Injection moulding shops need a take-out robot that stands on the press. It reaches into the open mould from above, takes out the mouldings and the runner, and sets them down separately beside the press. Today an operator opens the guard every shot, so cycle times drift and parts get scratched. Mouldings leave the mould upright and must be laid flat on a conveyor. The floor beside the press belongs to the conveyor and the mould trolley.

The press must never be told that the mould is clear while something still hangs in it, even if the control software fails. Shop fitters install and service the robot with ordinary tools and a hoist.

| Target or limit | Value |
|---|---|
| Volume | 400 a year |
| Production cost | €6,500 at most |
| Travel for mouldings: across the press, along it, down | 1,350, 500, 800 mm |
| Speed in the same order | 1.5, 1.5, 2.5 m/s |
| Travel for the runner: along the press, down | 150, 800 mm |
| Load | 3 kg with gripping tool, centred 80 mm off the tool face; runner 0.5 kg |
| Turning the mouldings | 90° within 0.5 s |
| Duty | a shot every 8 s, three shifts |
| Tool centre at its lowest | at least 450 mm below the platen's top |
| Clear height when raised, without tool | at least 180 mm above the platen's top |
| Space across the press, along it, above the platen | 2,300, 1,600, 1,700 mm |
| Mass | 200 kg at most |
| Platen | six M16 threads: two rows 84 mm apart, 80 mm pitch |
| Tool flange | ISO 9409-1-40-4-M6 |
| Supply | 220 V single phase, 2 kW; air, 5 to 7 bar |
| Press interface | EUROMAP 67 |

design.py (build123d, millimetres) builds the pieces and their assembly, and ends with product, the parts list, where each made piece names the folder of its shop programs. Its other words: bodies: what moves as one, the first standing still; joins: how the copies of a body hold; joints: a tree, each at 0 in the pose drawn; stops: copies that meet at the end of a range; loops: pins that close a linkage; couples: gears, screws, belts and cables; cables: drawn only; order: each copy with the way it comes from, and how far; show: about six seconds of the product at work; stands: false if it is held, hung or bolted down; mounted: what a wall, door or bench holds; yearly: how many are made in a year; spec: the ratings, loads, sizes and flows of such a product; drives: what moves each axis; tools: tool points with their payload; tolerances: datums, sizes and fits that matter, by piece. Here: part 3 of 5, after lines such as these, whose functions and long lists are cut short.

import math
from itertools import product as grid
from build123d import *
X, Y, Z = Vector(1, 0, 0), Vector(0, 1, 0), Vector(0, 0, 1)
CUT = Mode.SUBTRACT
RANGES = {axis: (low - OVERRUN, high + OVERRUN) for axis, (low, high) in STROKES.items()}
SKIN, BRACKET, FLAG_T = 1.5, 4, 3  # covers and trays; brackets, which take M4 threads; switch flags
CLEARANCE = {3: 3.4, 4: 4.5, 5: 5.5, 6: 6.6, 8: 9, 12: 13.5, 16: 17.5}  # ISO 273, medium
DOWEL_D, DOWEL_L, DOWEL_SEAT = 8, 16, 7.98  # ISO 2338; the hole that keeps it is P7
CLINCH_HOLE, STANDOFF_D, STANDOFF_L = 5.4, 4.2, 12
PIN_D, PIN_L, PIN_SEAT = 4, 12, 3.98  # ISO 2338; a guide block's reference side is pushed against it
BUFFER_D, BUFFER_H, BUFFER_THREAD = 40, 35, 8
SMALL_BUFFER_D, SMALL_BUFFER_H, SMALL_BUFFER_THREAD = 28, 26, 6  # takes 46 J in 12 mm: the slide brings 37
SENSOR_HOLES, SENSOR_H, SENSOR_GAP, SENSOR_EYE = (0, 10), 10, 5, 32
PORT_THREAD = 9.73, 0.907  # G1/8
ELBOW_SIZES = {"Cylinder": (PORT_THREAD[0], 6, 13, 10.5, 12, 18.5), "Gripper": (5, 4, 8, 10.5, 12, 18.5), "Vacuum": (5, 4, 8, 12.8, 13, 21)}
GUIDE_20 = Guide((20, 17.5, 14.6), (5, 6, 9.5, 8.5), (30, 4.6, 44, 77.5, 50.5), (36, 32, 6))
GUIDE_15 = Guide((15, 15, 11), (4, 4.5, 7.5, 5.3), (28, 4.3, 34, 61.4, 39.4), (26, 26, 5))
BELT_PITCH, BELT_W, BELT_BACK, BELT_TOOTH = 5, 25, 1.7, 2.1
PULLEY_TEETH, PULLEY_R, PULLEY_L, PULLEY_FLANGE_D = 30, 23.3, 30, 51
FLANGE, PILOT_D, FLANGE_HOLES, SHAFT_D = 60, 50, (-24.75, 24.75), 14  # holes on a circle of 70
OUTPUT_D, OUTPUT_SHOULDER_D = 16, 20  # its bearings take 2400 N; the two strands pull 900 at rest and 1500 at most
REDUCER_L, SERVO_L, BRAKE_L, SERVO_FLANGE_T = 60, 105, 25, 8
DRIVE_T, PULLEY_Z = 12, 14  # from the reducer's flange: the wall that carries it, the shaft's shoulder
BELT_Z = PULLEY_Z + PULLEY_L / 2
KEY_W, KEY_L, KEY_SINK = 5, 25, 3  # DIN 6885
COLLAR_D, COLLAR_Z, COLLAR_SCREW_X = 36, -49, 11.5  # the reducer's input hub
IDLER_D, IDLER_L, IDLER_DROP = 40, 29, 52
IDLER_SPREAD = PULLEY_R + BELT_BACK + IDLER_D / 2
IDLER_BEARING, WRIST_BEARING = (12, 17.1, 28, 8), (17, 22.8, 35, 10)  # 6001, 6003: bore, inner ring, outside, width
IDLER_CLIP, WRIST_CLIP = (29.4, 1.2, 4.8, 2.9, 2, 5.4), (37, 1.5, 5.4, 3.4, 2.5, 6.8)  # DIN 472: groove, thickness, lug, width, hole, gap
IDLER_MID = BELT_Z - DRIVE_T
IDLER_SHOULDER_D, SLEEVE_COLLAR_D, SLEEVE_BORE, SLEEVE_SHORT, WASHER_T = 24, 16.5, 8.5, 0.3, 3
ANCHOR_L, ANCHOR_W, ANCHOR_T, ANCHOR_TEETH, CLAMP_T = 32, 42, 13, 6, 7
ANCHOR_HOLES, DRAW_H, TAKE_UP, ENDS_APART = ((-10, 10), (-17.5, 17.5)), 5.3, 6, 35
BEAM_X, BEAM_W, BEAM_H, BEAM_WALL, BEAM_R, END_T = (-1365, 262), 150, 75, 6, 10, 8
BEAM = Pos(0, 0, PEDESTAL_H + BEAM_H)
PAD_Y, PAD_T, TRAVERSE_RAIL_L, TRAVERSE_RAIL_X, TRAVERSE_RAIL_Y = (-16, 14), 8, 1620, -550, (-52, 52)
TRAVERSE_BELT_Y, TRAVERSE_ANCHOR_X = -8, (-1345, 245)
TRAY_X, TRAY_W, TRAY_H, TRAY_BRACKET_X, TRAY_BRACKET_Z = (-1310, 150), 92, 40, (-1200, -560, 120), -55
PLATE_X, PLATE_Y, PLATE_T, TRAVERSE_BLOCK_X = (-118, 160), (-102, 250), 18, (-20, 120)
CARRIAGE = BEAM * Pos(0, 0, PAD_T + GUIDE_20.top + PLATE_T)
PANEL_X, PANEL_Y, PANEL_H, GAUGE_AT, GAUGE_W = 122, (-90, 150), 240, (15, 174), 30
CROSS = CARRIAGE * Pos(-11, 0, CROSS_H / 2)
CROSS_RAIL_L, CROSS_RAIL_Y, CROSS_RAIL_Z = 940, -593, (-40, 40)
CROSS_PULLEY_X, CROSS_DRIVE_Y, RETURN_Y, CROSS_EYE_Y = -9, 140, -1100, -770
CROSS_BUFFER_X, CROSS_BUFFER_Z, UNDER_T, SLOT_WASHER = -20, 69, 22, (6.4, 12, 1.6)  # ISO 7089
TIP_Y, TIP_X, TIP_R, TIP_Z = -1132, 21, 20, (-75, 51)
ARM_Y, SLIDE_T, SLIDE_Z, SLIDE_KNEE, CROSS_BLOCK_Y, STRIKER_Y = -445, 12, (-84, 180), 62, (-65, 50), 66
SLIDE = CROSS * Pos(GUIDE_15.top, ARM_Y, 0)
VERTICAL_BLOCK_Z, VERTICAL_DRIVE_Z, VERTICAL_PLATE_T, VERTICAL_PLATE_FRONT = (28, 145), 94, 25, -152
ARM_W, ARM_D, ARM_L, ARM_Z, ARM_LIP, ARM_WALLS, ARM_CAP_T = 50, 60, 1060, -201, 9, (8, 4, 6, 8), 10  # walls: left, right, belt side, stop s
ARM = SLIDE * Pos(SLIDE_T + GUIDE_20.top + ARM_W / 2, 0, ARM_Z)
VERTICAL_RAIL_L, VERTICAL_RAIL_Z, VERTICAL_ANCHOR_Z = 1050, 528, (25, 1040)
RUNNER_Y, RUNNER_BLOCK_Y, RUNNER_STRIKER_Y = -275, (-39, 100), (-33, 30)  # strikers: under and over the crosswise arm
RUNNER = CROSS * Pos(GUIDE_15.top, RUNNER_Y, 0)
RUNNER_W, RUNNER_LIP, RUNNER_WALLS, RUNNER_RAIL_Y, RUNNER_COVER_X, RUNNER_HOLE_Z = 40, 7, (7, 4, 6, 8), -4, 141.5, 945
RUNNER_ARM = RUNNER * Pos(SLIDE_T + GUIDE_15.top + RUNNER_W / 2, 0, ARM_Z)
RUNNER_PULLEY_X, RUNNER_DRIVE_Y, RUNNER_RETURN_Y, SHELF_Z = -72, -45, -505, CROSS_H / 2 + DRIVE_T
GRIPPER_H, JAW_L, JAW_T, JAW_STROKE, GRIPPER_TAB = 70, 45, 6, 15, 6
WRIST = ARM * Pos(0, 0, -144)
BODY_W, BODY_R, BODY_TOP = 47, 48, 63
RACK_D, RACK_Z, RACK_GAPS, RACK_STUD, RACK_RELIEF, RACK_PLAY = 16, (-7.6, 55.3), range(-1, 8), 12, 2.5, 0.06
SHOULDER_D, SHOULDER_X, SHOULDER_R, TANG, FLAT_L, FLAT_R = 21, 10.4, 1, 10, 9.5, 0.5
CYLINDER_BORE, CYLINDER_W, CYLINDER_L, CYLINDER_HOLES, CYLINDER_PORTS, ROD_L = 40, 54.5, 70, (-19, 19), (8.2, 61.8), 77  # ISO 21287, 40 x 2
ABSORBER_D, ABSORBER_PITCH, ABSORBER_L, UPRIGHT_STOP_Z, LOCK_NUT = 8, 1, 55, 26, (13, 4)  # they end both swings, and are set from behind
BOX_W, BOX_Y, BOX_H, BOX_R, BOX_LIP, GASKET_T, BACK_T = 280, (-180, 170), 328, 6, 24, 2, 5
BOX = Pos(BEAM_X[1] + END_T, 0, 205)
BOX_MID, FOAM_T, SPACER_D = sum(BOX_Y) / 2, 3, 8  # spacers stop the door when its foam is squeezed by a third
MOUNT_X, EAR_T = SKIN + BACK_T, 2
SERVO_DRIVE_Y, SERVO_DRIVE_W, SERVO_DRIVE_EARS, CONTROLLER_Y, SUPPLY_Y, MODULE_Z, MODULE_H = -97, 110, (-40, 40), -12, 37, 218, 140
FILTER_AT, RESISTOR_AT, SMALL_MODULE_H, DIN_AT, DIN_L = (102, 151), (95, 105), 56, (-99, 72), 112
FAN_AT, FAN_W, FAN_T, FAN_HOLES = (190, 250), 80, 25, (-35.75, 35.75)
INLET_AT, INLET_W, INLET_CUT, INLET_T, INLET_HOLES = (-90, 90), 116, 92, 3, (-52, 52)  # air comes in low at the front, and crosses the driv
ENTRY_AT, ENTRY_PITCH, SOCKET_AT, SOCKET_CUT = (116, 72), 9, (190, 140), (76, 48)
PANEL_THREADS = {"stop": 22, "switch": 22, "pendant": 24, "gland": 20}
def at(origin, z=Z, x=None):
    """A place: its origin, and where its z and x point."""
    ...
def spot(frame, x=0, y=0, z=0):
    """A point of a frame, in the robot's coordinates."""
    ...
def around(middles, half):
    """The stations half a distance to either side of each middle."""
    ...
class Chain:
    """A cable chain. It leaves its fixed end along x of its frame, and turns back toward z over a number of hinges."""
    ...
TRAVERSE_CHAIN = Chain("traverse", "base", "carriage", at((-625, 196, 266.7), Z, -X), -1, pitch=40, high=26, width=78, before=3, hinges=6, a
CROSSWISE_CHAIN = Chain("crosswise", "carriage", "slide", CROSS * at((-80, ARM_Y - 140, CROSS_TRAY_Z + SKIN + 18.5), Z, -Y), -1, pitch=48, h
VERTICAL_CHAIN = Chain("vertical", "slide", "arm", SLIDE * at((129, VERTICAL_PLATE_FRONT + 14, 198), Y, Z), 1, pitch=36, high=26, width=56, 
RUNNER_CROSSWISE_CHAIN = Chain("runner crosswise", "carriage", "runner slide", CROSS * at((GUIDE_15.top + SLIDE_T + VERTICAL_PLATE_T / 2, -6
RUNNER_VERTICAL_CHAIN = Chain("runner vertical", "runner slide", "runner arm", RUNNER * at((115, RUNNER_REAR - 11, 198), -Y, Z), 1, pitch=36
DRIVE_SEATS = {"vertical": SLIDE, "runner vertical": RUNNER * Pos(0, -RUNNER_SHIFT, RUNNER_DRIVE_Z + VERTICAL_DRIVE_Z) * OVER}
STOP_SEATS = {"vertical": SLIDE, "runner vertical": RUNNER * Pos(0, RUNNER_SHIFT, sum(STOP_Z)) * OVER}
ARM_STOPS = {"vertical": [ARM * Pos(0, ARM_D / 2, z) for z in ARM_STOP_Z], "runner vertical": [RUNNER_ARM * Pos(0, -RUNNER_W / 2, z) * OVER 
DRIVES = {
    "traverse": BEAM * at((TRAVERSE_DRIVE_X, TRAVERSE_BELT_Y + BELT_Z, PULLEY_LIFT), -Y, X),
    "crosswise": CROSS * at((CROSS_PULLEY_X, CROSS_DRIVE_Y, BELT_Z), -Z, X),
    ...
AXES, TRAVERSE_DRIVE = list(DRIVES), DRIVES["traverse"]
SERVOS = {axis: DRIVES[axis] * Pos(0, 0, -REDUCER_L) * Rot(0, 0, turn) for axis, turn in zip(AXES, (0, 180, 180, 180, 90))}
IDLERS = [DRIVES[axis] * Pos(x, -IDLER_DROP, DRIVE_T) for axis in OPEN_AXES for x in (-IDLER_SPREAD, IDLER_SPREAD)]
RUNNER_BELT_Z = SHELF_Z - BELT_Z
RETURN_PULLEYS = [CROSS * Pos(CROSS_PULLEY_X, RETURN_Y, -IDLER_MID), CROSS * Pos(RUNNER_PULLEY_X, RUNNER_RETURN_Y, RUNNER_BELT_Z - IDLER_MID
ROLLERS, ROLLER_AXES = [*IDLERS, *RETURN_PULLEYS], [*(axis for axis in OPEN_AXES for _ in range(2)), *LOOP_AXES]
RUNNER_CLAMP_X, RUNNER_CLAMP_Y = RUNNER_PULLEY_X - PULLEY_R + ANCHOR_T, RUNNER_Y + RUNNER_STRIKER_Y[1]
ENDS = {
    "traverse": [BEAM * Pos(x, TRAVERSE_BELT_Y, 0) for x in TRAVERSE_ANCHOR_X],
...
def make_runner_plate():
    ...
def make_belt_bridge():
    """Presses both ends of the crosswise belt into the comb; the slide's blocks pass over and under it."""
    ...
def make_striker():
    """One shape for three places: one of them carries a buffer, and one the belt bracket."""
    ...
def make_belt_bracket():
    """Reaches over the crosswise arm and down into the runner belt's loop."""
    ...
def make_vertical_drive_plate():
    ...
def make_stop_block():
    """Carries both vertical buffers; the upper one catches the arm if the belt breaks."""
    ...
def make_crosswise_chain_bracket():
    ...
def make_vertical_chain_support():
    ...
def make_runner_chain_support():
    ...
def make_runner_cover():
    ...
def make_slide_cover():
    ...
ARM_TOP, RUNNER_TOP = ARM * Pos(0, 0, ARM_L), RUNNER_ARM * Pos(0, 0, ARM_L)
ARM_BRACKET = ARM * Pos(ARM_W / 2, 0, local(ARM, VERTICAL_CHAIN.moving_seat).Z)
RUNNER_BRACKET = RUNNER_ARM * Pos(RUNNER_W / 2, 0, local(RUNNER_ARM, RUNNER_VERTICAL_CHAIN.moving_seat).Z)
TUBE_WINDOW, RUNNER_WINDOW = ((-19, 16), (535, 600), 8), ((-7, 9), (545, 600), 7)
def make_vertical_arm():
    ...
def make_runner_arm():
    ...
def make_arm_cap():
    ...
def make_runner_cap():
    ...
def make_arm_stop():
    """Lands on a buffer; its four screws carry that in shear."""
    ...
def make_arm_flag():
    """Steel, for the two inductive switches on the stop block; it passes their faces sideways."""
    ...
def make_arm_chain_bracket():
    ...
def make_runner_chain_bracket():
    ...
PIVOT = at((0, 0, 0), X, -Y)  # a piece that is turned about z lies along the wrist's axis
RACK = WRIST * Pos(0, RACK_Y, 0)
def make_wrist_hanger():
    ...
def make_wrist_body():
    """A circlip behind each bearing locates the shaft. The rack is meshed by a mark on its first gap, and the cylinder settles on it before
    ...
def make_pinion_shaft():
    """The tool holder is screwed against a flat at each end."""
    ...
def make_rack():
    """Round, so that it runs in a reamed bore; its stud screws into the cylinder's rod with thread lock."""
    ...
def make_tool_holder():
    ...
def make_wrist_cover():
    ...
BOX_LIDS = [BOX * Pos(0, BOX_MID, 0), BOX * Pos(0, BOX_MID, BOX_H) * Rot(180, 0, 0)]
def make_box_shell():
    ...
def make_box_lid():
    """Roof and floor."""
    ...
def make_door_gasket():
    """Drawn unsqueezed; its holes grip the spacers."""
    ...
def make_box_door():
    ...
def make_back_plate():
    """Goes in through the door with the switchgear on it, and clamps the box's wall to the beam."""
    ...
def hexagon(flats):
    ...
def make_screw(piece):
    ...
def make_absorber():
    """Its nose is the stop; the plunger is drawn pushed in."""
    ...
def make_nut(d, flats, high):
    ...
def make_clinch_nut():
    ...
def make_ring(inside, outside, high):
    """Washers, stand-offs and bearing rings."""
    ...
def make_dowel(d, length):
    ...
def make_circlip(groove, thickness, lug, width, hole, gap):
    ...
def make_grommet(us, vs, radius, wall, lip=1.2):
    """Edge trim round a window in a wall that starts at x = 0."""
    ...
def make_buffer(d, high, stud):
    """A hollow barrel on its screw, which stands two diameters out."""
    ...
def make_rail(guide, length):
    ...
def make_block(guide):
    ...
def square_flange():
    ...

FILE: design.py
def make_reducer_housing():
    corners, seal = points(FLANGE_HOLES, FLANGE_HOLES), OUTPUT_SHOULDER_D / 2 + 0.05
    with BuildPart() as housing:
        pull(square_flange(), "z", (-18, 0))
        rod(FLANGE - 2, (-REDUCER_L, 0))
        pull(square_flange(), "z", (-REDUCER_L, 20 - REDUCER_L))
        rod(PILOT_D, (0, 3))
        turned((0, 3), (seal, 3), (seal, -5.9), (15.05, -5.9), (15.05, -26.1), (12.05, -26.1), (12.05, 3.5 - REDUCER_L), (PILOT_D / 2, 3.5 - REDUCER_L), (PILOT_D / 2, -REDUCER_L), (0, -REDUCER_L), mode=CUT)
        bore(COLLAR_D + 2, (-REDUCER_L, COLLAR_Z + 7))
        bore(8, (0, FLANGE), points(COLLAR_SCREW_X, 0, COLLAR_Z, Y))  # a key reaches the hub's screw
        bore(5, (-12, 0), corners)
        bore(5, (-REDUCER_L, 12 - REDUCER_L), corners)
    return housing.part


def make_key():
    with BuildPart() as key:
        pull(slots(0, 0, KEY_L, KEY_W), "z", (0, KEY_W))
        chamfer(key.faces().filter_by(Axis.Z).edges(), 0.3)
    return key.part


def make_reducer_output():
    end, r, shoulder = PULLEY_Z + PULLEY_L - 0.5, OUTPUT_D / 2, OUTPUT_SHOULDER_D / 2
    with BuildPart() as shaft:
        turned((0, -26), (15, -26), (15, -6), (shoulder, -6), (shoulder, PULLEY_Z), (r, PULLEY_Z), (r, end - 0.5), (r - 0.5, end), (0, end))
        pull(slots(0, BELT_Z, KEY_L, KEY_W, 90), "x", (r - KEY_SINK, OUTPUT_D), CUT)
        bore(5, (end - 16, end))
    return shaft.part


COLLAR_AXIS = points(COLLAR_SCREW_X, 0, COLLAR_Z, Y)


def make_reducer_input():
    with BuildPart() as hub:
        rod(24, (5 - REDUCER_L, -26.5))
        rod(COLLAR_D, around(COLLAR_Z, 6))
        bore(SHAFT_D, (-REDUCER_L, 30 - REDUCER_L))
        block((0, COLLAR_D), (-0.75, 0.75), (-REDUCER_L, COLLAR_Z + 16), CUT)
        bore(4, (-COLLAR_D, 0), COLLAR_AXIS)
        bore(CLEARANCE[4], (0, 5), COLLAR_AXIS)
        bore(7.5, (5, COLLAR_D), COLLAR_AXIS)
    return hub.part


def servo_plugs(length):
    """Where the power and the encoder lead leave a servo, toward its rear."""
    return (0, 37, -48), (0, 35, 4 - length)


def make_servo_case(length):
    with BuildPart() as case:
        pull(square_flange(), "z", (25 - length, 0))
        for x, y in grid(FLANGE_HOLES, FLANGE_HOLES):
            pull(window(around(x * 1.2, 11), around(y * 1.2, 11), 5), "z", (-length, -SERVO_FLANGE_T), CUT)
        rod(54, (-length, 25 - length))  # encoder cap
        rod(PILOT_D, (0, 3))
        for _, y, z in servo_plugs(length):
            block((-9, 9), (24, y + 7), (z, z + 20))
        turned((0, 3), (7.05, 3), (7.05, -14.9), (15.05, -14.9), (15.05, -65.1), (0, -65.1), mode=CUT)
        bore(CLEARANCE[5], (-SERVO_FLANGE_T, 0), points(FLANGE_HOLES, FLANGE_HOLES))
    return case.part


def make_servo_rotor():
    with BuildPart() as rotor:
        rod(30, (-65, -15))
        rod(SHAFT_D, (-15, 30))
    return rotor.part


def toothed_wheel(middle, length):
    with BuildSketch() as teeth:
        Circle(PULLEY_R)
        with PolarLocations(PULLEY_R, PULLEY_TEETH):
            SlotOverall(4.4, 3.2, mode=CUT)
    return teeth.sketch, around(middle, length / 2 - 1.5), points(0, 0, around(middle, length / 2 - 0.75))


def make_pulley():
    teeth, span, flanges = toothed_wheel(BELT_Z, PULLEY_L)
    with BuildPart() as pulley:
        pull(teeth, "z", span)
        rod(PULLEY_FLANGE_D, (-0.75, 0.75), flanges)
        bore(OUTPUT_D, around(BELT_Z, PULLEY_L))
        block((0, OUTPUT_D / 2 + 2.3), around(0, KEY_W / 2), around(BELT_Z, PULLEY_L), CUT)
    return pulley.part


def make_return_pulley():
    teeth, span, flanges = toothed_wheel(IDLER_MID, IDLER_L)
    with BuildPart() as pulley:
        pull(teeth, "z", span)
        rod(PULLEY_FLANGE_D, (-0.75, 0.75), flanges)
        idler_bore()
    return pulley.part


TOOTH = (-1.45, 0), (-0.5, -BELT_TOOTH), (0.5, -BELT_TOOTH), (1.45, 0)


def belt_teeth(start, end, phase=0.5):
    """The toothed side of a straight belt along x; its teeth point to -y."""
    middles = [(k + phase) * BELT_PITCH for k in range(math.ceil(start / BELT_PITCH + 0.5 - phase), math.floor(end / BELT_PITCH + 0.5 - phase))]
    return [(x + u, v) for x in middles for u, v in TOOTH]


def bend_teeth():
    """The toothed side of half a turn round a pulley at the origin, from +x over +y."""
    step = 360 // PULLEY_TEETH
    return [tuple(Vector(PULLEY_R + v, u).rotate(Axis.Z, angle))[:2] for angle in range(step, 180, step) for u, v in TOOTH]


def make_belt_run(span):
    """An open belt from the middle of one clamp to the middle of the other, and on to its ends."""
    half = ANCHOR_TEETH * BELT_PITCH / 2
    with BuildPart() as belt:
        pull(Pos(0, ANCHOR_T) * outline((-half, 0), *belt_teeth(-half, span + half), (span + half, 0), (span + half, BELT_BACK), (-half, BELT_BACK)), "y", around(0, BELT_W / 2))
    return belt.part


def make_belt_wrap():
    """The stretch of an open belt that the idlers lift round the pulley; it travels with the drive."""
    back, r, low = PULLEY_R + BELT_BACK, IDLER_D / 2, 0.1 - IDLER_DROP - IDLER_D / 2
    side = [(PULLEY_R, -IDLER_DROP), *((PULLEY_R + v, y) for y, v in belt_teeth(-IDLER_DROP, 2.5, 0))]
    with BuildSketch() as wrap:
        add(outline((back, low), (back, back, back - 0.01), (-back, back, back - 0.01), (-back, low)))
        add(outline((PULLEY_R, low), *side, *bend_teeth(), *((-x, y) for x, y in side[::-1]), (-PULLEY_R, low)), mode=CUT)
        add(window((-back, back), (low, -IDLER_DROP)), mode=CUT)
        with BuildSketch() as heels:
            with Locations((-IDLER_SPREAD, -IDLER_DROP), (IDLER_SPREAD, -IDLER_DROP)):
                Circle(r + BELT_BACK)
                Circle(r, mode=CUT)
            add(window(around(0, IDLER_SPREAD), (low, -IDLER_DROP)), mode=Mode.INTERSECT)
    with BuildPart() as belt:
        pull(wrap.sketch, "z", around(BELT_Z, BELT_W / 2))
    return belt.part


def make_belt_loop(front, rear, plain=(0, 0)):
    """An open belt round two pulleys, whose ends meet on the slide, beside the origin. It is drawn closed, and without teeth over plain on its left run."""
    back = PULLEY_R + BELT_BACK
    side = [(PULLEY_R, front), *((PULLEY_R + v, y) for y, v in belt_teeth(front, rear, 0)), (PULLEY_R, rear)]
    inside = outline(*side, *((x, rear + y) for x, y in bend_teeth()), *((-x, y) for x, y in side[::-1] if not plain[0] < y < plain[1]), *((-x, front - y) for x, y in bend_teeth()))
    with BuildPart() as belt:
        pull(slots(0, (front + rear) / 2, rear - front + 2 * back, 2 * back, 90), "z", around(0, BELT_W / 2))
        pull(inside, "z", around(0, BELT_W / 2), CUT)
    return belt.part


def make_chain_link(chain, end=None):
    """A link from its eyes at the origin to its pins; an end link has a foot in place of one or the other."""
    half, r, pitch = chain.width / 2, chain.high / 2, chain.pitch
    inside, waist = half - 2 * chain.CHEEK - chain.PLAY, (r + 0.3, pitch - r - 0.3)
    with BuildPart() as link:
        block(waist, (-half, half), (-r, r))
        block((waist[0] if end == "fixed" else 6, waist[1] if end == "moving" else pitch - 6), around(0, inside - chain.PLAY), (-r, r))  # cross bars
        block((0, pitch), (-inside, inside), around(0, r - chain.BAR), CUT)
        for side in (1, -1):
            outer, inner = sorted((side * half, side * (half - chain.CHEEK))), sorted((side * inside, side * (inside + chain.CHEEK)))
            if end == "fixed":
                block((-8, waist[0]), sorted((side * inside, side * half)), (-r, r))
            else:
                pull(outline((-r, -r, r - 0.5), (waist[0], -r), (waist[0], r), (-r, r, r - 0.5)), "y", outer)
            if end == "moving":
                block((waist[1], pitch + 8), sorted((side * inside, side * half)), (-r, r))
            else:
                pull(outline((waist[1], -r), (pitch + r, -r, r - 0.5), (pitch + r, r, r - 0.5), (waist[1], r)), "y", inner)
                rod(chain.PIN_D, (inside, half), points(pitch, 0, 0, Y * side))
        if end != "fixed":
            bore(chain.PIN_D + chain.PLAY, (-half, half), points(0, 0, 0, Y))
        if end:
            x, side = (2, -1) if end == "fixed" else (pitch - 2, 1)
            foot = sorted((side * chain.floor, side * (chain.floor - chain.TAB_T)))
            block((-8, waist[1]) if end == "fixed" else (waist[0], pitch + 8), (-half, half), foot)
            bore(CLEARANCE[4], foot, points(x, chain.holes))
    return link.part


# ---------------------------------------------------------------- bought: pneumatics and switches


def make_cylinder_body():
    half, corners, r = CYLINDER_W / 2, points(CYLINDER_HOLES, CYLINDER_HOLES), CYLINDER_BORE / 2 + 0.05
    with BuildPart() as body:
        pull(window((-half, half), (-half, half), 4), "z", (0, CYLINDER_L))
        turned((0, 9.9), (r, 9.9), (r, 50), (6.05, 50), (6.05, CYLINDER_L), (0, CYLINDER_L), mode=CUT)
        bore(CLEARANCE[5], (0, CYLINDER_L), corners)
        bore(PORT_THREAD[0], (-7, 0), points(-half, 0, CYLINDER_PORTS, -X))
        for y, z in ((-7, 8), (7, 36)):  # reed switches
            block((half, half + 4), around(y, 2.5), (z, z + 22))
    return body.part


def make_cylinder_rod():
    with BuildPart() as piston:
        rod(CYLINDER_BORE, (10, 24.9))
        rod(12, (20, ROD_L))
        bore(8, (ROD_L - 14, ROD_L))
    return piston.part


def make_elbow(d, length, flats, body, axis, reach):
    """A push-in elbow; its tube leaves along x."""
    with BuildPart() as elbow:
        rod(d, (-length, 0))
        pull(hexagon(flats), "z", (0, 4))
        rod(body, (4, axis + body / 2))
        rod(body - 0.5, (0, reach), points(0, 0, axis, X))
        if d == PORT_THREAD[0]:
            rod(7, (axis, axis + 12))  # the throttle's needle
        bore(2.5, (-length, axis))
        bore(2.5, (0, reach), points(0, 0, axis, X))
    return elbow.part


def air_unit():
    """A body on its bracket, with inlet and outlet."""
    block((-26, 26), (-15, 31), (0, BRACKET))
    block((-20, 20), (-18, 16), (BRACKET, 45))
    rod(14, (-34, 34), points(0, 0, 25, X))
    bore(CLEARANCE[4], (-BRACKET, 0), within(REGULATOR, REGULATOR_SCREWS)[:2])


def make_regulator():
    with BuildPart() as unit:
        air_unit()
        rod(30, (16, 48), points(0, 0, 25, Y))  # knob
        rod(34, (18, 85), points(0, 0, 25, -Y))  # bowl
        rod(8, (85, 97), points(0, 0, 25, -Y))  # drain
        rod(28, (45, 55))  # gauge
        block((-58, -28), (-14, 14), (11, 39))  # shut-off valve
        block((-58, -28), (-4, 4), (39, 55))  # its handle, which takes a padlock
        bore(5, (-4, 4), points(-52, 0, 48, Y))
    return unit.part


def make_dump_valve():
    with BuildPart() as valve:
        air_unit()
        block((-11, 11), (16, 40), (14, 40))  # coil
        rod(16, (18, 50), points(0, 0, 25, -Y))  # silencer
    return valve.part


MANIFOLD_PORTS = range(-36, 37, 18)  # sprue gripper, wrist up, wrist down, gripper, vacuum


def make_manifold():
    with BuildPart() as manifold:
        block((-59, 59), (-22, 22), (0, 4))
        block((-47, 47), (-26, 26), (0, 24))
        for first, last in ((0, 0), (1, 2), (3, 3), (4, 4)):
            block((MANIFOLD_PORTS[first] - 7.5, MANIFOLD_PORTS[last] + 7.5), (-26, 44), (24, 48))
        rod(10, (26, 32), points(MANIFOLD_PORTS, 0, 13, -Y))
        rod(12, (47, 55), points(0, 15, 14, -X))  # supply
        clear(MANIFOLD_SCREWS, MANIFOLD)
    return manifold.part


JAW_X, JAW_AXIS = JAW_STROKE / 2, at((0, 0, 14 - GRIPPER_H), X)


def make_sprue_gripper():
    """Its bracket lies on the arm's front; tube and lead plug into its top."""
    front = -RUNNER_W / 2
    with BuildPart() as gripper:
        block((-15, 15), (front - GRIPPER_TAB, front), (-12, 42))
        block((-15, 15), (front, 13), (-GRIPPER_H, 0))
        block((-22, 22), (-13, 13), (-GRIPPER_H, 28 - GRIPPER_H))
        block((-JAW_X - JAW_T, -JAW_X), (-8, 8), (-GRIPPER_H - JAW_L, -GRIPPER_H))
        bore(16.1, (-JAW_X - 6, JAW_X + JAW_T + 6), [JAW_AXIS])
        block((-JAW_X, JAW_X + JAW_T), (-4.1, 4.1), (-GRIPPER_H, 10 - GRIPPER_H), CUT)
        clear(GRIPPER_SCREWS, RUNNER_ARM)
    return gripper.part


def make_sprue_jaw():
    with BuildPart() as jaw:
        rod(16, (JAW_X - 5, JAW_X + JAW_T + 5), [JAW_AXIS])
        block((JAW_X, JAW_X + JAW_T), (-4, 4), (-GRIPPER_H - 1, 14 - GRIPPER_H))
        block((JAW_X, JAW_X + JAW_T), (-8, 8), (-GRIPPER_H - JAW_L, -GRIPPER_H - 0.5))
    return jaw.part


def make_junction():
    """Gathers the reed switches' leads, and has the socket for the tool's grip switch."""
    with BuildPart() as junction:
        block((-7, 7), (-15, 15), (0, SENSOR_H))
        rod(8, (7, 16), points(0, 0, SENSOR_H / 2, -X))
        clear(JUNCTION_SCREWS, JUNCTION)
    return junction.part


def make_ejector():
    with BuildPart() as ejector:
        block((-21, 21), (-8, 8), (0, 4))
        block((-10, 10), (-38, 38), (0, 40))
        rod(16, (38, 62), points(0, 0, 28, Y))  # silencer
        rod(10, (38, 44), points(0, 0, (13, 31), -Y))
        clear(EJECTOR_SCREWS, EJECTOR)
    return ejector.part


def make_vacuum_switch():
    half, high = GAUGE_W / 2, PLATE_X[1] - PANEL_X - BRACKET - 1
    with BuildPart() as switch:
        pull(window((-half, half), (-half, half), 2), "z", (0, high))
        block((-11, 11), (-2, 10), (high - 0.5, high), CUT)  # display
        bore(3, (0, 7), points((-10, 10), 0))
    return switch.part


def make_proximity_switch():
    with BuildPart() as switch:
        block((-6, 38), (-6, 6), (0, SENSOR_H))
        bore(CLEARANCE[3], (0, SENSOR_H), points(SENSOR_HOLES, 0))
    return switch.part


# ---------------------------------------------------------------- bought: switchgear

MODULE_DEEP, DRIVE_COLUMNS = 130, range(-42, 43, 21)  # a column of plugs for each axis
MOTOR_PLUG, ENCODER_PLUG, MAINS_PLUG, SIGNAL_PLUG = -20, 12, -52, 50
SERVO_DRIVE_PLUGS = [*grid(DRIVE_COLUMNS, (MOTOR_PLUG, ENCODER_PLUG)), *grid(DRIVE_COLUMNS[::4], (MAINS_PLUG, SIGNAL_PLUG))]  # also mains, resistor, safety and bus
CONTROLLER_PLUGS = (-55, -28, 0, 28, 55)  # carriage bus, pendant, relay board, 24 V, drive bus


def make_module(width, high, deep, plugs=(), ears=0):
    """A case with ears above and below, vents, and plugs on its face."""
    half = width / 2
    with BuildPart() as module:
        block((-half, half), around(0, high / 2), (0, deep))
        block((-half, half), around(0, high / 2 + 12), (0, EAR_T))
        for z in range(12, deep - 8, 12):
            block((half - 1.5, half), around(0, high / 2 - 8), (z, z + 4), CUT)
        for x, y in plugs:
            block(around(x, 7), around(y, 10), (deep, deep + 12))
        bore(CLEARANCE[4], (0, EAR_T), points(ears, around(0, high / 2 + 6)))
    return module.part


def din_section():
    """EN 60715 rail, 35 x 7.5."""
    side = [(13.5, 0), (13.5, 6), (17.5, 6), (17.5, 7.5), (12, 7.5), (12, SKIN)]
    return outline(*side, *((-y, z) for y, z in side[::-1]))


def make_din_rail():
    with BuildPart() as rail:
        pull(din_section(), "x", around(0, DIN_L / 2))
        clear(DIN_SCREWS, DIN_RAIL)
    return rail.part


def make_din_unit(width, deep):
    span = around(0, width / 2)
    with BuildPart() as unit:
        block(span, (-41, 41), (4, deep - 20))
        block(span, (-22, 22), (4, deep))
        block(span, (-16.5, 16.5), (4, 7.5), CUT)
        block(span, (-17.5, 17.5), (6, 7.5), CUT)
    return unit.part


def make_earth_lug():
    with BuildPart() as lug:
        rod(9, (0, SKIN))
        block((0, 14), (-2.5, 2.5), (0, SKIN))
        rod(5, (8, 18), points(0, 0, 2.5, X))
        bore(4.3, (0, SKIN))
    return lug.part


def make_fan():
    with BuildPart() as fan:
        for z in (0, FAN_T - 4):
            pull(window(around(0, FAN_W / 2), around(0, FAN_W / 2), 4), "z", (z, z + 4))
        rod(FAN_W - 0.5, (0, FAN_T))
        rod(7.5, (0, FAN_T), points(FAN_HOLES, FAN_HOLES))
        bore(76.4, (0, FAN_T))
        rod(35, (1, FAN_T - 1))
        with PolarLocations(0, 7):
            block((16, 38.6), (-3, 3), (6, 8))
        bore(4.3, (0, FAN_T), points(FAN_HOLES, FAN_HOLES))
    return fan.part


def make_air_inlet():
    """A louvred lid over a filter mat; the mat isn't drawn."""
    with BuildPart() as inlet:
        pull(window(around(0, INLET_W / 2), around(0, INLET_W / 2), 5), "z", (0, INLET_T))
        pull(window(around(0, INLET_CUT / 2 + 1), around(0, INLET_CUT / 2 + 1), 3), "z", (0, 14))
        pull(window(around(0, INLET_CUT / 2 - 1), around(0, INLET_CUT / 2 - 1), 2), "z", (0, 12), CUT)
        pull(slots(0, range(-40, 41, 8), 84, 5), "z", (12, 14), CUT)
        clear(INLET_SCREWS, INLET)
    return inlet.part


ENTRY_HOLES = [(ENTRY_PITCH * (k - 2.5), ENTRY_PITCH * row) for row in (-0.5, 0.5) for k in range(6)]
ENTRY_CABLES = (3, 6, 5, 7, 7, 5, 7, 5, 6, 6, 5, 5)


def make_cable_entry():
    with BuildPart() as entry:
        pull(window((-45, 45), (-15, 15), 5), "z", (0, 8))
        for hole, d in zip(ENTRY_HOLES, ENTRY_CABLES):
            bore(d, (0, 8), points(*hole))
        clear(ENTRY_SCREWS, ENTRY)
    return entry.part


def make_press_socket():
    """EUROMAP 67: 50 poles in a bulkhead housing of size 32 A."""
    insert = window(*(around(0, side / 2 - 1) for side in SOCKET_CUT), 2)
    with BuildPart() as socket:
        pull(window((-51, 51), (-28, 28), 3), "z", (0, 4))
        pull(window((-41, 41), (-28, 28), 4), "z", (4, 28))
        pull(insert, "z", (14, 28), CUT)
        pull(insert, "z", (-14, 0))
        clear(SOCKET_SCREWS, PRESS_SOCKET)
    return socket.part


def make_panel_head(name):
    """What stands outside the box's wall, with its threaded neck."""
    r = PANEL_THREADS[name] / 2
    crown = {
        "stop": [(15, 0), (15, 12), (9, 12), (9, 20), (20, 20), (20, 28), (12, 34), (0, 34)],
        "switch": [(24, 0), (24, 8), (16, 8), (14, 22), (0, 22)],
        "pendant": [(16, 0), (16, 3), (13, 3), (13, 16), (11, 16), (11, 5), (0, 5)],
        "gland": [(13.5, 0), (13.5, 6), (11, 6), (11, 10), (13, 10), (13, 22), (9, 27), (0, 27)],
    }[name]
    with BuildPart() as head:
        turned((0, -10), (r, -10), (r, 0), *crown)
        if name == "switch":
            block((-22, 22), (-4, 4), (8, 32))
        if name == "gland":
            bore(10, (-10, 27))
    return head.part


def make_panel_back(name):
    """Its nut, which carries the contacts of a switch."""
    d = PANEL_THREADS[name]
    with BuildPart() as back:
        pull(hexagon(d + 6), "z", (-SKIN - 6, -SKIN))
        if name in ("stop", "switch"):
            block((-20, 20), (-16, 16), (-50, -SKIN - 6))
        bore(d, (-12, 0))
    return back.part


# ---------------------------------------------------------------- assembly

BRAKED_AXES = list(DRIVE_SEATS)
PLAIN_AXES = [axis for axis in AXES if axis not in BRAKED_AXES]
SERVO_LENGTH = {axis: SERVO_L + BRAKE_L * (axis in BRAKED_AXES) for axis in AXES}
TRAVERSE_RAILS = [pad * Pos(0, 0, PAD_T) for pad in PADS]
TRAVERSE_BLOCKS = [BEAM * Pos(x, y, PAD_T) for y, x in grid(TRAVERSE_RAIL_Y, TRAVERSE_BLOCK_X)]
CROSS_RAILS = [CROSS * at((0, CROSS_RAIL_Y, z), X, Y) for z in CROSS_RAIL_Z]
CROSS_BLOCKS = [slide * at((-GUIDE_15.top, y, z), X, Y) for slide, ys in ((SLIDE, CROSS_BLOCK_Y), (RUNNER, RUNNER_BLOCK_Y)) for z, y in grid(CROSS_RAIL_Z, ys)]
VERTICAL_RAIL, RUNNER_RAIL = ARM * at((-ARM_W / 2, 0, VERTICAL_RAIL_Z), -X, Z), RUNNER_ARM * at((-RUNNER_W / 2, RUNNER_RAIL_Y, VERTICAL_RAIL_Z), -X, Z)

VERTICAL_BLOCKS = [SLIDE * at((SLIDE_T + GUIDE_20.top, 0, z), -X, Z) for z in VERTICAL_BLOCK_Z]
RUNNER_BLOCKS = [RUNNER * at((SLIDE_T + GUIDE_15.top, RUNNER_RAIL_Y, z), -X, Z) for z in VERTICAL_BLOCK_Z]
ROLLER_BEARINGS = [place * Pos(0, 0, z) for place in ROLLERS for z in (IDLER_SEAT_Z[0], IDLER_MID)]
ROLLER_TOPS = [place * Pos(0, 0, IDLER_SEAT_Z[1]) for place in ROLLERS]
WRIST_BEARINGS = [WRIST * at(side * SHOULDER_X, side) for side in (X, -X)]
RUNNER_CLAMP_WAY = [end + reach for end, reach in zip(RANGES["runner crosswise"], around(0, ENDS_APART + BELT_PITCH / 2))]  # the belt's teeth travel with its clamps here
SMALL_DRIVES, SWITCHES = list(DRIVES.values())[1:], list(SENSORS.values())
DIN_UNITS, DIN_DEPTHS = [DIN_RAIL * Pos(x, 0, 0) for x in (-46, -14, 32)], (75, 85, 110)


def copies(piece, places):
    return [place * piece for place in places]


def screws(piece):
    return copies(make_screw(piece), Screws.seats(piece))


if __name__ == "__main__":
    assembly = Compound(children=[
        ORIGIN * make_foot(),  # Foot-1
        ORIGIN * make_pedestal_front(),  # Pedestal front-1
        ORIGIN * make_pedestal_rear(),  # Pedestal rear-1
        ORIGIN * make_pedestal_web(),  # Pedestal web-1
        BACK_PLACE * make_pedestal_back(),  # Pedestal back-1
        ORIGIN * make_pedestal_top(),  # Pedestal top-1
        REGULATOR * make_regulator(),  # Filter regulator-1
        DUMP_VALVE * make_dump_valve(),  # Dump valve-1
        BEAM * make_beam(),  # Beam-1
        *copies(make_rail_pad(), PADS),  # Rail pad
        BEAM_END * make_beam_end(),  # Beam end-1
        BOX_FLANGE * make_box_flange(),  # Box flange-1
        *copies(make_stop_lug(), STOP_LUGS),  # Stop lug
        BEAM_CAP * make_beam_cap(),  # Beam cap-1
        *copies(make_beam_cap_lid(), [BEAM_CAP, BEAM_CAP * Pos(0, 0, SKIN - BEAM_H)]),  # Beam cap lid
        TRAY * make_traverse_tray(),  # Traverse tray-1
        *copies(make_tray_bracket(), TRAY_BRACKETS),  # Tray bracket
        FLAGS[0] * make_mould_flag(),  # Mould flag-1
        FLAGS[1] * make_outside_flag(),  # Outside flag-1
        *copies(make_rail(GUIDE_20, TRAVERSE_RAIL_L), TRAVERSE_RAILS),  # Traverse rail
        *copies(make_block(GUIDE_20), TRAVERSE_BLOCKS),  # Traverse block
        ENDS["traverse"][0] * make_belt_run(TRAVERSE_ANCHOR_X[1] - TRAVERSE_ANCHOR_X[0]),  # Traverse belt-1
        TRAVERSE_DRIVE * make_belt_wrap(),  # Traverse belt wrap-1
        CARRIAGE * make_carriage_plate(),  # Carriage plate-1
        CARRIAGE * make_traverse_striker(),  # Traverse striker-1
        TRAVERSE_DRIVE * make_traverse_drive_bracket(),  # Traverse drive bracket-1
        CARRIAGE * make_valve_panel(),  # Valve panel-1
        CARRIAGE * Pos(PANEL_X, 0, 0) * make_grommet(*PANEL_WINDOW, BRACKET),  # Panel grommet-1
        IO_PLACE * make_io_board(),  # IO board-1
        MANIFOLD * make_manifold(),  # Valve manifold-1
        EJECTOR * make_ejector(),  # Vacuum ejector-1
        GAUGE * make_vacuum_switch(),  # Vacuum switch-1
        CARRIAGE * make_hood(),  # Hood-1
        CARRIAGE * make_hood_left(),  # Hood left-1
        CARRIAGE * make_hood_right(),  # Hood right-1
        CROSS * make_crosswise_arm(),  # Crosswise arm-1
        *copies(make_rail(GUIDE_15, CROSS_RAIL_L), CROSS_RAILS),  # Crosswise rail
        *copies(make_block(GUIDE_15), CROSS_BLOCKS),  # Crosswise block
        CROSS * make_crosswise_drive_bracket(),  # Crosswise drive bracket-1
        TIP * make_return_bracket(),  # Return bracket-1
        *copies(make_ring(*SLOT_WASHER), [place * Rot(180, 0, 0) for place in RETURN_SCREWS.places]),  # Slot washer
        *copies(make_return_pulley(), RETURN_PULLEYS),  # Return pulley
        CROSS * Pos(CROSS_PULLEY_X, ARM_Y, 0) * make_belt_loop(RETURN_Y - ARM_Y, CROSS_DRIVE_Y - ARM_Y),  # Crosswise belt-1
        CROSS * make_runner_shelf(),  # Runner shelf-1
        CROSS * make_return_block(),  # Return block-1
        CROSS * Pos(RUNNER_PULLEY_X, RUNNER_CLAMP_Y, RUNNER_BELT_Z) * make_belt_loop(RUNNER_RETURN_Y - RUNNER_CLAMP_Y, RUNNER_DRIVE_Y - RUNNER_CLAMP_Y, RUNNER_CLAMP_WAY),  # Runner belt-1
        *copies(make_buffer_lug(), BUFFER_LUGS),  # Buffer lug
        CROSS * make_crosswise_tray(),  # Crosswise tray-1
        TIP * make_tip_cap(),  # Tip cap-1
        *copies(make_tip_cap_lid(), [TIP * Pos(0, 0, z) for z in (TIP_Z[0], TIP_Z[1] - SKIN)]),  # Tip cap lid
        SLIDE * make_slide_plate(),  # Slide plate-1
        SLIDE * make_belt_bridge(),  # Belt bridge-1
        *copies(make_striker(), STRIKERS),  # Striker
        *copies(make_vertical_drive_plate(), DRIVE_SEATS.values()),  # Vertical drive plate
        *copies(make_stop_block(), STOP_SEATS.values()),  # Stop block
        SLIDE * make_crosswise_chain_bracket(),  # Crosswise chain bracket-1
        SLIDE * make_vertical_chain_support(),  # Vertical chain support-1
        SLIDE * make_slide_cover(),  # Slide cover-1
        *copies(make_block(GUIDE_20), VERTICAL_BLOCKS),  # Vertical block
        ARM * make_vertical_arm(),  # Vertical arm-1
        VERTICAL_RAIL * make_rail(GUIDE_20, VERTICAL_RAIL_L),  # Vertical rail-1
        *copies(make_belt_run(VERTICAL_ANCHOR_Z[1] - VERTICAL_ANCHOR_Z[0]), [ENDS[axis][0] for axis in BRAKED_AXES]),  # Vertical belt
        *copies(make_belt_wrap(), [DRIVES[axis] for axis in BRAKED_AXES]),  # Vertical belt wrap
        ARM_TOP * make_arm_cap(),  # Arm cap-1
        *copies(make_arm_stop(), sum(ARM_STOPS.values(), [])),  # Arm stop
        *copies(make_arm_flag(), ARM_FLAGS.values()),  # Arm flag
        ARM * Pos(ARM_W / 2 - ARM_WALLS[1], 0, 0) * make_grommet(*TUBE_WINDOW, ARM_WALLS[1]),  # Arm grommet-1
        ARM_BRACKET * make_arm_chain_bracket(),  # Arm chain bracket-1
        RUNNER * make_runner_plate(),  # Runner plate-1
        CROSS * make_belt_bracket(),  # Belt bracket-1
        RUNNER * make_runner_chain_support(),  # Runner chain support-1
        RUNNER * make_runner_cover(),  # Runner cover-1
        *copies(make_block(GUIDE_15), RUNNER_BLOCKS),  # Runner block
        RUNNER_ARM * make_runner_arm(),  # Runner arm-1
        RUNNER_RAIL * make_rail(GUIDE_15, VERTICAL_RAIL_L),  # Runner rail-1
        RUNNER_TOP * make_runner_cap(),  # Runner cap-1
        *copies(make_ring(4.3, SPACER_D, FLAG_SPACER), [place * Pos(0, 0, -FLAG_T - FLAG_SPACER) for place in ARM_FLAG_SCREWS["runner vertical"].places]),  # Flag spacer
        RUNNER_ARM * Pos(RUNNER_W / 2 - RUNNER_WALLS[1], 0, 0) * make_grommet(*RUNNER_WINDOW, RUNNER_WALLS[1]),  # Runner grommet-1
        RUNNER_BRACKET * make_runner_chain_bracket(),  # Runner chain bracket-1
        RUNNER_ARM * make_sprue_gripper(),  # Sprue gripper-1
        RUNNER_ARM * make_sprue_jaw(),  # Sprue jaw-1
        WRIST * make_wrist_hanger(),  # Wrist hanger-1
        WRIST * make_wrist_body(),  # Wrist body-1
        WRIST * PIVOT * make_pinion_shaft(),  # Pinion shaft-1
        RACK * make_rack(),  # Rack-1
        CYLINDER * make_cylinder_body(),  # Wrist cylinder-1
        CYLINDER * Pos(0, 0, BODY_TOP + CYLINDER_L - RACK_Z[1] - ROD_L) * make_cylinder_rod(),  # Wrist piston-1
        *copies(make_ring(*WRIST_BEARING[:2], WRIST_BEARING[3]), WRIST_BEARINGS),  # Wrist bearing inner
        *copies(make_ring(WRIST_BEARING[1] + 0.1, *WRIST_BEARING[2:]), WRIST_BEARINGS),  # Wrist bearing outer
        *copies(make_circlip(*WRIST_CLIP), [place * Pos(0, 0, WRIST_BEARING[3]) for place in WRIST_BEARINGS]),  # Wrist circlip
        WRIST * make_tool_holder(),  # Tool holder-1
        *copies(make_absorber(), ABSORBERS),  # Shock absorber
        *copies(make_nut(ABSORBER_D, *LOCK_NUT), LOCK_NUTS),  # Lock nut
        JUNCTION * make_junction(),  # Tool socket-1
        *copies(make_elbow(*ELBOW_SIZES["Cylinder"]), ELBOWS["Cylinder"]),  # Cylinder elbow
        *copies(make_elbow(*ELBOW_SIZES["Gripper"]), ELBOWS["Gripper"]),  # Gripper elbow
        *copies(make_elbow(*ELBOW_SIZES["Vacuum"]), ELBOWS["Vacuum"]),  # Vacuum elbow
        WRIST * make_wrist_cover(),  # Wrist cover-1
        *copies(make_servo_case(SERVO_L), [SERVOS[axis] for axis in PLAIN_AXES]),  # Servo
        *copies(make_servo_rotor(), [SERVOS[axis] for axis in PLAIN_AXES]),  # Servo rotor
        *copies(make_servo_case(SERVO_L + BRAKE_L), [SERVOS[axis] for axis in BRAKED_AXES]),  # Braked servo
        *copies(make_servo_rotor(), [SERVOS[axis] for axis in BRAKED_AXES]),  # Braked servo rotor
        TRAVERSE_DRIVE * make_reducer_housing(),  # Traverse reducer-1
        TRAVERSE_DRIVE * make_reducer_input(),  # Traverse reducer input-1
        TRAVERSE_DRIVE * make_reducer_output(),  # Traverse reducer output-1
        *copies(make_reducer_housing(), SMALL_DRIVES),  # Reducer
        *copies(make_reducer_input(), SMALL_DRIVES),  # Reducer input
        *copies(make_reducer_output(), SMALL_DRIVES),  # Reducer output
        *copies(make_key(), [drive * at((OUTPUT_D / 2 - KEY_SINK, 0, BELT_Z), X, Z) for drive in DRIVES.values()]),  # Key
        *copies(make_pulley(), DRIVES.values()),  # Pulley
        *copies(make_ring(CLEARANCE[5], 20, 2), [drive * Pos(0, 0, PULLEY_Z + PULLEY_L) for drive in DRIVES.values()]),  # Pulley washer
        *copies(make_idler(), IDLERS),  # Idler
        *copies(make_idler_sleeve(), ROLLERS),  # Idler sleeve
        *copies(make_ring(*IDLER_BEARING[:2], IDLER_BEARING[3]), ROLLER_BEARINGS),  # Idler bearing inner
        *copies(make_ring(IDLER_BEARING[1] + 0.1, *IDLER_BEARING[2:]), ROLLER_BEARINGS),  # Idler bearing outer
        *copies(make_circlip(*IDLER_CLIP), ROLLER_TOPS),  # Idler circlip
        *copies(make_ring(8.4, 16, WASHER_T), ROLLER_TOPS),  # Idler washer
        *copies(make_belt_tensioner(), [ends[0] for ends in ENDS.values()]),  # Belt tensioner
        COMB * make_belt_comb(),  # Belt comb-1
        *copies(make_belt_anchor(), [ends[1] for ends in ENDS.values()]),  # Belt anchor
        *copies(make_belt_clamp(), [end * Pos(0, 0, ANCHOR_T) for ends in ENDS.values() for end in ends]),  # Belt clamp
        *copies(make_buffer(BUFFER_D, BUFFER_H, BUFFER_THREAD), BUFFERS),  # Buffer
        *copies(make_buffer(SMALL_BUFFER_D, SMALL_BUFFER_H, SMALL_BUFFER_THREAD), SMALL_BUFFERS),  # Small buffer
        *copies(make_proximity_switch(), SWITCHES[:-1]),  # Proximity switch
        SWITCHES[-1] * make_proximity_switch(),  # End-face proximity switch-1

        TRAVERSE_CHAIN.places[0] * make_chain_link(TRAVERSE_CHAIN, "fixed"),  # Traverse chain foot-1
        *copies(make_chain_link(TRAVERSE_CHAIN), TRAVERSE_CHAIN.places[1:-1]),  # Traverse chain link
        TRAVERSE_CHAIN.places[-1] * make_chain_link(TRAVERSE_CHAIN, "moving"),  # Traverse chain head-1
        CROSSWISE_CHAIN.places[0] * make_chain_link(CROSSWISE_CHAIN, "fixed"),  # Crosswise chain foot-1
        *copies(make_chain_link(CROSSWISE_CHAIN), CROSSWISE_CHAIN.places[1:-1]),  # Crosswise chain link
        CROSSWISE_CHAIN.places[-1] * make_chain_link(CROSSWISE_CHAIN, "moving"),  # Crosswise chain head-1
        VERTICAL_CHAIN.places[0] * make_chain_link(VERTICAL_CHAIN, "fixed"),  # Vertical chain foot-1
        *copies(make_chain_link(VERTICAL_CHAIN), VERTICAL_CHAIN.places[1:-1]),  # Vertical chain link
        VERTICAL_CHAIN.places[-1] * make_chain_link(VERTICAL_CHAIN, "moving"),  # Vertical chain head-1
        RUNNER_CROSSWISE_CHAIN.places[0] * make_chain_link(RUNNER_CROSSWISE_CHAIN, "fixed"),  # Runner crosswise chain foot-1
        *copies(make_chain_link(RUNNER_CROSSWISE_CHAIN), RUNNER_CROSSWISE_CHAIN.places[1:-1]),  # Runner crosswise chain link
        RUNNER_CROSSWISE_CHAIN.places[-1] * make_chain_link(RUNNER_CROSSWISE_CHAIN, "moving"),  # Runner crosswise chain head-1
        RUNNER_VERTICAL_CHAIN.places[0] * make_chain_link(RUNNER_VERTICAL_CHAIN, "fixed"),  # Runner vertical chain foot-1
        *copies(make_chain_link(RUNNER_VERTICAL_CHAIN), RUNNER_VERTICAL_CHAIN.places[1:-1]),  # Runner vertical chain link
        RUNNER_VERTICAL_CHAIN.places[-1] * make_chain_link(RUNNER_VERTICAL_CHAIN, "moving"),  # Runner vertical chain head-1
        BOX * make_box_shell(),  # Box shell-1
        *copies(make_box_lid(), BOX_LIDS),  # Box lid
        BOX * make_back_plate(),  # Back plate-1
        BOX * make_door_gasket(),  # Door gasket-1
        *copies(make_ring(4.3, SPACER_D, GASKET_T), [place * Pos(0, 0, -SKIN - GASKET_T) for place in DOOR_SCREWS.places]),  # Door spacer
        BOX * make_box_door(),  # Box door-1
        RELAY_PLACE * make_relay_board(),  # Relay board-1
        MODULES[0] * make_module(SERVO_DRIVE_W, MODULE_H, MODULE_DEEP, SERVO_DRIVE_PLUGS, SERVO_DRIVE_EARS),  # Drive unit-1
        MODULES[1] * make_module(40, MODULE_H, MODULE_DEEP, grid([0], CONTROLLER_PLUGS)),  # Controller-1
        MODULES[2] * make_module(38, MODULE_H, MODULE_DEEP, grid([0], (-50, 50))),  # Power supply-1
        MODULES[3] * make_module(50, SMALL_MODULE_H, 45, grid([0], (-16, 16))),  # Mains filter-1
        MODULES[4] * make_module(30, SMALL_MODULE_H, 30, [(0, 0)]),  # Braking resistor-1
        DIN_RAIL * make_din_rail(),  # DIN rail-1
        DIN_UNITS[0] * make_din_unit(18, DIN_DEPTHS[0]),  # Circuit breaker-1
        DIN_UNITS[1] * make_din_unit(45, DIN_DEPTHS[1]),  # Contactor-1
        DIN_UNITS[2] * make_din_unit(45, DIN_DEPTHS[2]),  # Safety controller-1
        *copies(make_earth_lug(), [*PLATE_EARTHS, SHELL_EARTH, DOOR_EARTH]),  # Earth lug
        FAN * make_fan(),  # Fan-1
        INLET * make_air_inlet(),  # Air inlet-1
        ENTRY * make_cable_entry(),  # Cable entry-1
        PRESS_SOCKET * make_press_socket(),  # Press socket-1
        PANEL["stop"] * make_panel_head("stop"),  # Stop button-1
        PANEL["stop"] * make_panel_back("stop"),  # Stop contacts-1
        PANEL["switch"] * make_panel_head("switch"),  # Main switch-1
        PANEL["switch"] * make_panel_back("switch"),  # Main switch contacts-1
        PANEL["pendant"] * make_panel_head("pendant"),  # Pendant socket-1
        PANEL["pendant"] * make_panel_back("pendant"),  # Pendant socket nut-1
        PANEL["gland"] * make_panel_head("gland"),  # Cable gland-1
        PANEL["gland"] * make_panel_back("gland"),  # Cable gland nut-1
        *copies(make_dowel(DOWEL_D, DOWEL_L), [*BEAM_DOWELS, *CROSS_DOWELS]),  # Dowel
        *copies(make_dowel(PIN_D, PIN_L), PINS),  # Reference pin
        *copies(make_ring(3, STANDOFF_D, STANDOFF_L), STANDOFFS),  # Standoff
        *copies(make_nut(4, 7, 3.2), [place for _, place in NUTS]),  # Nut
        *copies(make_clinch_nut(), CLINCH_NUTS),  # Clinch nut
        *screws("Button screw M4x8, thread lock"),  # Button screw M4x8, thread lock
        *screws("Button screw M4x10, thread lock"),  # Button screw M4x10, thread lock
        *screws("Button screw M4x12, thread lock"),  # Button screw M4x12, thread lock
        *screws("Button screw M4x25, thread lock"),  # Button screw M4x25, thread lock
        *screws("Button screw M5x8, thread lock"),  # Button screw M5x8, thread lock
        *screws("Cap screw M3x10"),  # Cap screw M3x10
        *screws("Cap screw M3x16"),  # Cap screw M3x16
        *screws("Cap screw M4x6"),  # Cap screw M4x6
        *screws("Cap screw M4x8"),  # Cap screw M4x8
        *screws("Cap screw M4x10"),  # Cap screw M4x10
        *screws("Cap screw M4x12"),  # Cap screw M4x12
        *screws("Cap screw M4x16"),  # Cap screw M4x16
        *screws("Cap screw M4x20"),  # Cap screw M4x20
        *screws("Cap screw M4x25"),  # Cap screw M4x25
        *screws("Cap screw M4x35"),  # Cap screw M4x35
        *screws("Cap screw M5x12"),  # Cap screw M5x12
        *screws("Cap screw M5x16"),  # Cap screw M5x16
        *screws("Cap screw M5x16, thread lock"),  # Cap screw M5x16, thread lock
        *screws("Cap screw M5x20"),  # Cap screw M5x20
        *screws("Cap screw M5x20, thread lock"),  # Cap screw M5x20, thread lock
        *screws("Cap screw M5x80"),  # Cap screw M5x80
        *screws("Cap screw M6x10"),  # Cap screw M6x10
        *screws("Cap screw M6x12"),  # Cap screw M6x12
        *screws("Cap screw M6x20"),  # Cap screw M6x20
        *screws("Cap screw M6x25"),  # Cap screw M6x25
        *screws("Cap screw M6x25, thread lock"),  # Cap screw M6x25, thread lock
        *screws("Cap screw M6x30, thread lock"),  # Cap screw M6x30, thread lock
        *screws("Cap screw M6x35"),  # Cap screw M6x35
        *screws("Cap screw M6x45"),  # Cap screw M6x45
        *screws("Cap screw M6x50, thread lock"),  # Cap screw M6x50, thread lock
        *screws("Cap screw M8x16"),  # Cap screw M8x16
        *screws("Cap screw M8x25"),  # Cap screw M8x25
        *screws("Cap screw M8x30"),  # Cap screw M8x30
        *screws("Cap screw M8x40, thread lock"),  # Cap screw M8x40, thread lock
        *screws("Cap screw M12x20"),  # Cap screw M12x20
    ])


# ---------------------------------------------------------------- cables and tubes
#
# Supply rails
#   220 V AC, 9 A: cord, gland, main switch, C10 breaker, filter, then the 24 V supply and the contactor.
#   Earth: its own screw on the bare back plate; leads to shell and door, the box's bolts to the beam, and a core in each motor cable.
#   220 V AC, switched, 8 A: contactor to the drive unit, whose five axes share one 310 V link and one resistor (85 J a stop of the traverse).
#   24 V DC, 6 A: supply to the drive unit's logic (0.6 A), to the safety controller (0.3 A, and 1 A on its outputs) and to the controller (0.5 A),
#     and through that to the IO board (0.6 A) and the relay board (0.3 A).
#   Air, 6 bar: lockable shut-off, filter regulator, dump valve, 8 mm tube through the traverse chain, valve manifold.
# Loads and inputs
#   Traverse and both crosswise servos (2.8 A, 8.5 A peak): drive unit, 6 mm power cable (3 phases and earth, 0.75 mm2), 5 mm encoder cable.
#   Both vertical servos and their 24 V, 0.3 A brakes: drive unit, 7 mm cable (4 x 0.75 + 2 x 0.5 mm2), 5 mm encoder cable.
#   Braking resistor and the encoders' battery: drive unit. Fan (0.1 A): relay board. Pendant's screen and keys: controller.
#   Five valve coils (wrist up, wrist down, gripper, vacuum, sprue gripper; 42 mA each): outputs of the IO board, 5 mm lead.
#   Fifteen switches (zone, two outside, two limits, runner home, two for each arm up, two wrist reeds, the tool's grip switch, sprue, vacuum): inputs of the IO board.
#   IO board: 7 mm cable from the controller, with 24 V and one core for each signal.
#   Press (EUROMAP 67): relay board. Mould area free and close are fed through contacts of the IO board, which make only while both arms are up
#     or the carriage is outside: the first switches' contacts on the 24 V side, and the second ones' on the 0 V side.
#     Those two cores go past the controller, to the relay board's own plug. One more core tells the controller whether each pair agrees.
# Safety controller
#   Two-channel inputs: the box's stop button; the pendant's stop button and enabling switch; the press's stop (ZA1/ZC1, ZA2/ZC2) and
#     its guard (ZA3/ZC3, ZA4/ZC4), by way of the relay board. One more watches the contactor's mirror contact.
#   At once: the dump valve vents the air, the drive unit ramps all axes down, and on a stop two contacts open the press's stop circuit.
#   After 0.3 s (category 1): both channels of safe torque off, the brakes' 24 V and the contactor drop. Without power the unit shorts the windings.
# Cables are tied at both ends of each chain; the ties aren't drawn

LANES, WIDE_LANES = (-16.5, -5.5, 5.5, 16.5), (27.5, 16.5, 5.5, -5.5, -16.5, -27.5)  # across a chain
RUBBER, RED, GREY, GREEN = "black rubber", "#d8402a plastic", "grey plastic", "green plastic"


def xyz(vector):
    return [round(v, 4) + 0 for v in vector]


def pointing(place, way=Z):
    """Where an axis of a place points."""
    return xyz(spot(place, *way) - place.position)


def cable(d, finish, *stretches):
    """A stretch is a body with the corners of the way on it, or a chain with a lane and a row. Bends are a little over three diameters."""
    through = []
    for body, *corners in stretches:
        if isinstance(body, Chain):
            through += [[link, xyz(spot(place, body.pitch / 2, *corners)), pointing(place, X)] for link, place in zip(body.bodies, body.places)]
            continue
        corners = [Vector(corner) for corner in corners]
        ways = [(b - a).normalized() for a, b in zip(corners, corners[1:])]
        through.append([body, xyz(corners[0]), xyz(ways[0])])
        for corner, before, after in zip(corners[1:], ways, ways[1:]):
            reach = max(3.2 * d * math.tan(math.radians(before.get_angle(after)) / 2), d)
            through += [[body, xyz(corner - before * reach), xyz(before)], [body, xyz(corner + after * reach), xyz(after)]]
        through.append([body, xyz(corners[-1]), xyz(ways[-1])])
    return {"d": d, "finish": finish, "through": through}


def trail(start, *steps):
    """Corners from a start; each step gives only the coordinates that change."""
    corners = [dict(zip("xyz", start))]
    for step in steps:
        corners.append(corners[-1] | step)
    return [tuple(corner.values()) for corner in corners]


def mouth(chain, lane, row, run=8):
    """A lane in front of the chain's foot."""
    return spot(chain.places[0], -run, lane, row)


def tail(chain, lane, row):
    """A lane behind the chain's head."""
    return spot(chain.places[-1], chain.pitch + 2, lane, row)


def plug(k, y, x=0, deep=MODULE_DEEP + 12):
    return spot(MODULES[k], x, y, deep)


def jumper(d, start, end, x, finish=GREY):
    """Inside the box: out from one terminal toward the door, across, and back to another."""
    return cable(d, finish, ("base", *trail(start, dict(x=x)), *trail(end, dict(x=x))[::-1]))


def to_carriage(hole, source, x, z, *steps):
    """From a plug in the box, through the entry plate, the tray and the traverse chain, and up behind the servos. The hole's place is also the one in the chain."""
    lane, row = WIDE_LANES[hole % 6], 4.5 if hole < 6 else -4.5
    entry, lay = spot(ENTRY, *ENTRY_HOLES[hole]), mouth(TRAVERSE_CHAIN, lane, row)
    corners = *trail(source, dict(x=x), dict(y=entry.Y, z=entry.Z), dict(x=245)), (TRAY_X[1] + 20, lay.Y, lay.Z), lay
    return ("base", *corners), (TRAVERSE_CHAIN, lane, row), ("carriage", *riser(lane, row, z, *steps))


def riser(lane, row, z, *steps):
    start = tail(TRAVERSE_CHAIN, lane, row)
    lean = [dict(y=start.Y + 14.5, z=465), dict(z=z)] if z > 500 else [dict(y=start.Y + 14.5, z=z)]
    return trail(start, dict(x=-38 if row < 0 else -2), *lean, *steps)


def to_slide(lane, row, y):
    """Steps down beside the crosswise arm and out of the hood, to the crosswise chain."""
    lay = mouth(CROSSWISE_CHAIN, lane, row)
    return dict(x=lay.X, y=y), dict(z=427 + row), dict(y=-160), dict(y=lay.Y + 60, z=lay.Z), dict(y=lay.Y)


def over_carriage(start, lane, row, y, *steps):
    """From a valve or the IO board, through the loop of the runner slide's chain and through the crosswise chain."""
    return ("carriage", *trail(start, *steps, *to_slide(lane, row, y))), (CROSSWISE_CHAIN, lane, row)


def to_runner(lane, row, y):
    """Steps along the hood's front to the runner slide's chain."""
    lay = mouth(RUNNER_CROSSWISE_CHAIN, lane, row)
    return dict(y=y), dict(x=lay.X), dict(y=lay.Y)


def on_runner(lane, row, *steps):
    return (RUNNER_CROSSWISE_CHAIN, lane, row), ("runner slide", *trail(tail(RUNNER_CROSSWISE_CHAIN, lane, row), *steps))


def to_gripper(lane, row, y, up_lane, z, x):
    """Over the runner slide, through its vertical chain and down the arm's hollow."""
    lay, foot = mouth(RUNNER_VERTICAL_CHAIN, up_lane, 0, 2), RUNNER_ARM.position
    down = trail(tail(RUNNER_VERTICAL_CHAIN, up_lane, 0), dict(z=z), dict(x=foot.X + x), dict(z=foot.Z))
    return *on_runner(lane, row, dict(y=RUNNER_Y + y), *to(lay, "x", "y", "z")), (RUNNER_VERTICAL_CHAIN, up_lane, 0), ("runner arm", *down)


def to_arm(lane, row, apex, x, z, up_lane, up_row):
    """Back past the slide, over its drive and through the vertical chain."""
    lay = mouth(VERTICAL_CHAIN, up_lane, up_row, 2)
    corners = trail(tail(CROSSWISE_CHAIN, lane, row), dict(y=ARM_Y + apex), dict(x=x), dict(y=ARM_Y + 20), dict(y=ARM_Y - 60, z=z), dict(y=lay.Y), dict(x=lay.X), dict(z=lay.Z))
    return ("slide", *corners), (VERTICAL_CHAIN, up_lane, up_row)


def down_arm(lane, row, z, x, y, *steps):
    """In at the arm's window and down its hollow."""
    return "arm", *trail(tail(VERTICAL_CHAIN, lane, row), dict(z=z), dict(x=x), dict(z=760), dict(y=ARM_Y + y, z=380), *steps)


def on_slide(lane, *steps):
    return (CROSSWISE_CHAIN, lane, 6), ("slide", *trail(tail(CROSSWISE_CHAIN, lane, 6), *steps))


def to(point, *order):
    """Steps to a point, one coordinate or group of them after the other."""
    return [{axis: dict(zip("xyz", point))[axis] for axis in axes} for axes in order]


POWER, ENCODER = ({axis: spot(SERVOS[axis], *servo_plugs(SERVO_LENGTH[axis])[k]) for axis in SERVOS} for k in (0, 1))
POWER["runner crosswise"], ENCODER["runner crosswise"] = (spot(SERVOS["runner crosswise"], 0, y + 7, z + 10) for _, y, z in servo_plugs(SERVO_L))  # its plugs are straight
MOTORS, ENCODERS = ({axis: plug(0, y, x) for axis, x in zip(AXES, DRIVE_COLUMNS)} for y in (MOTOR_PLUG, ENCODER_PLUG))
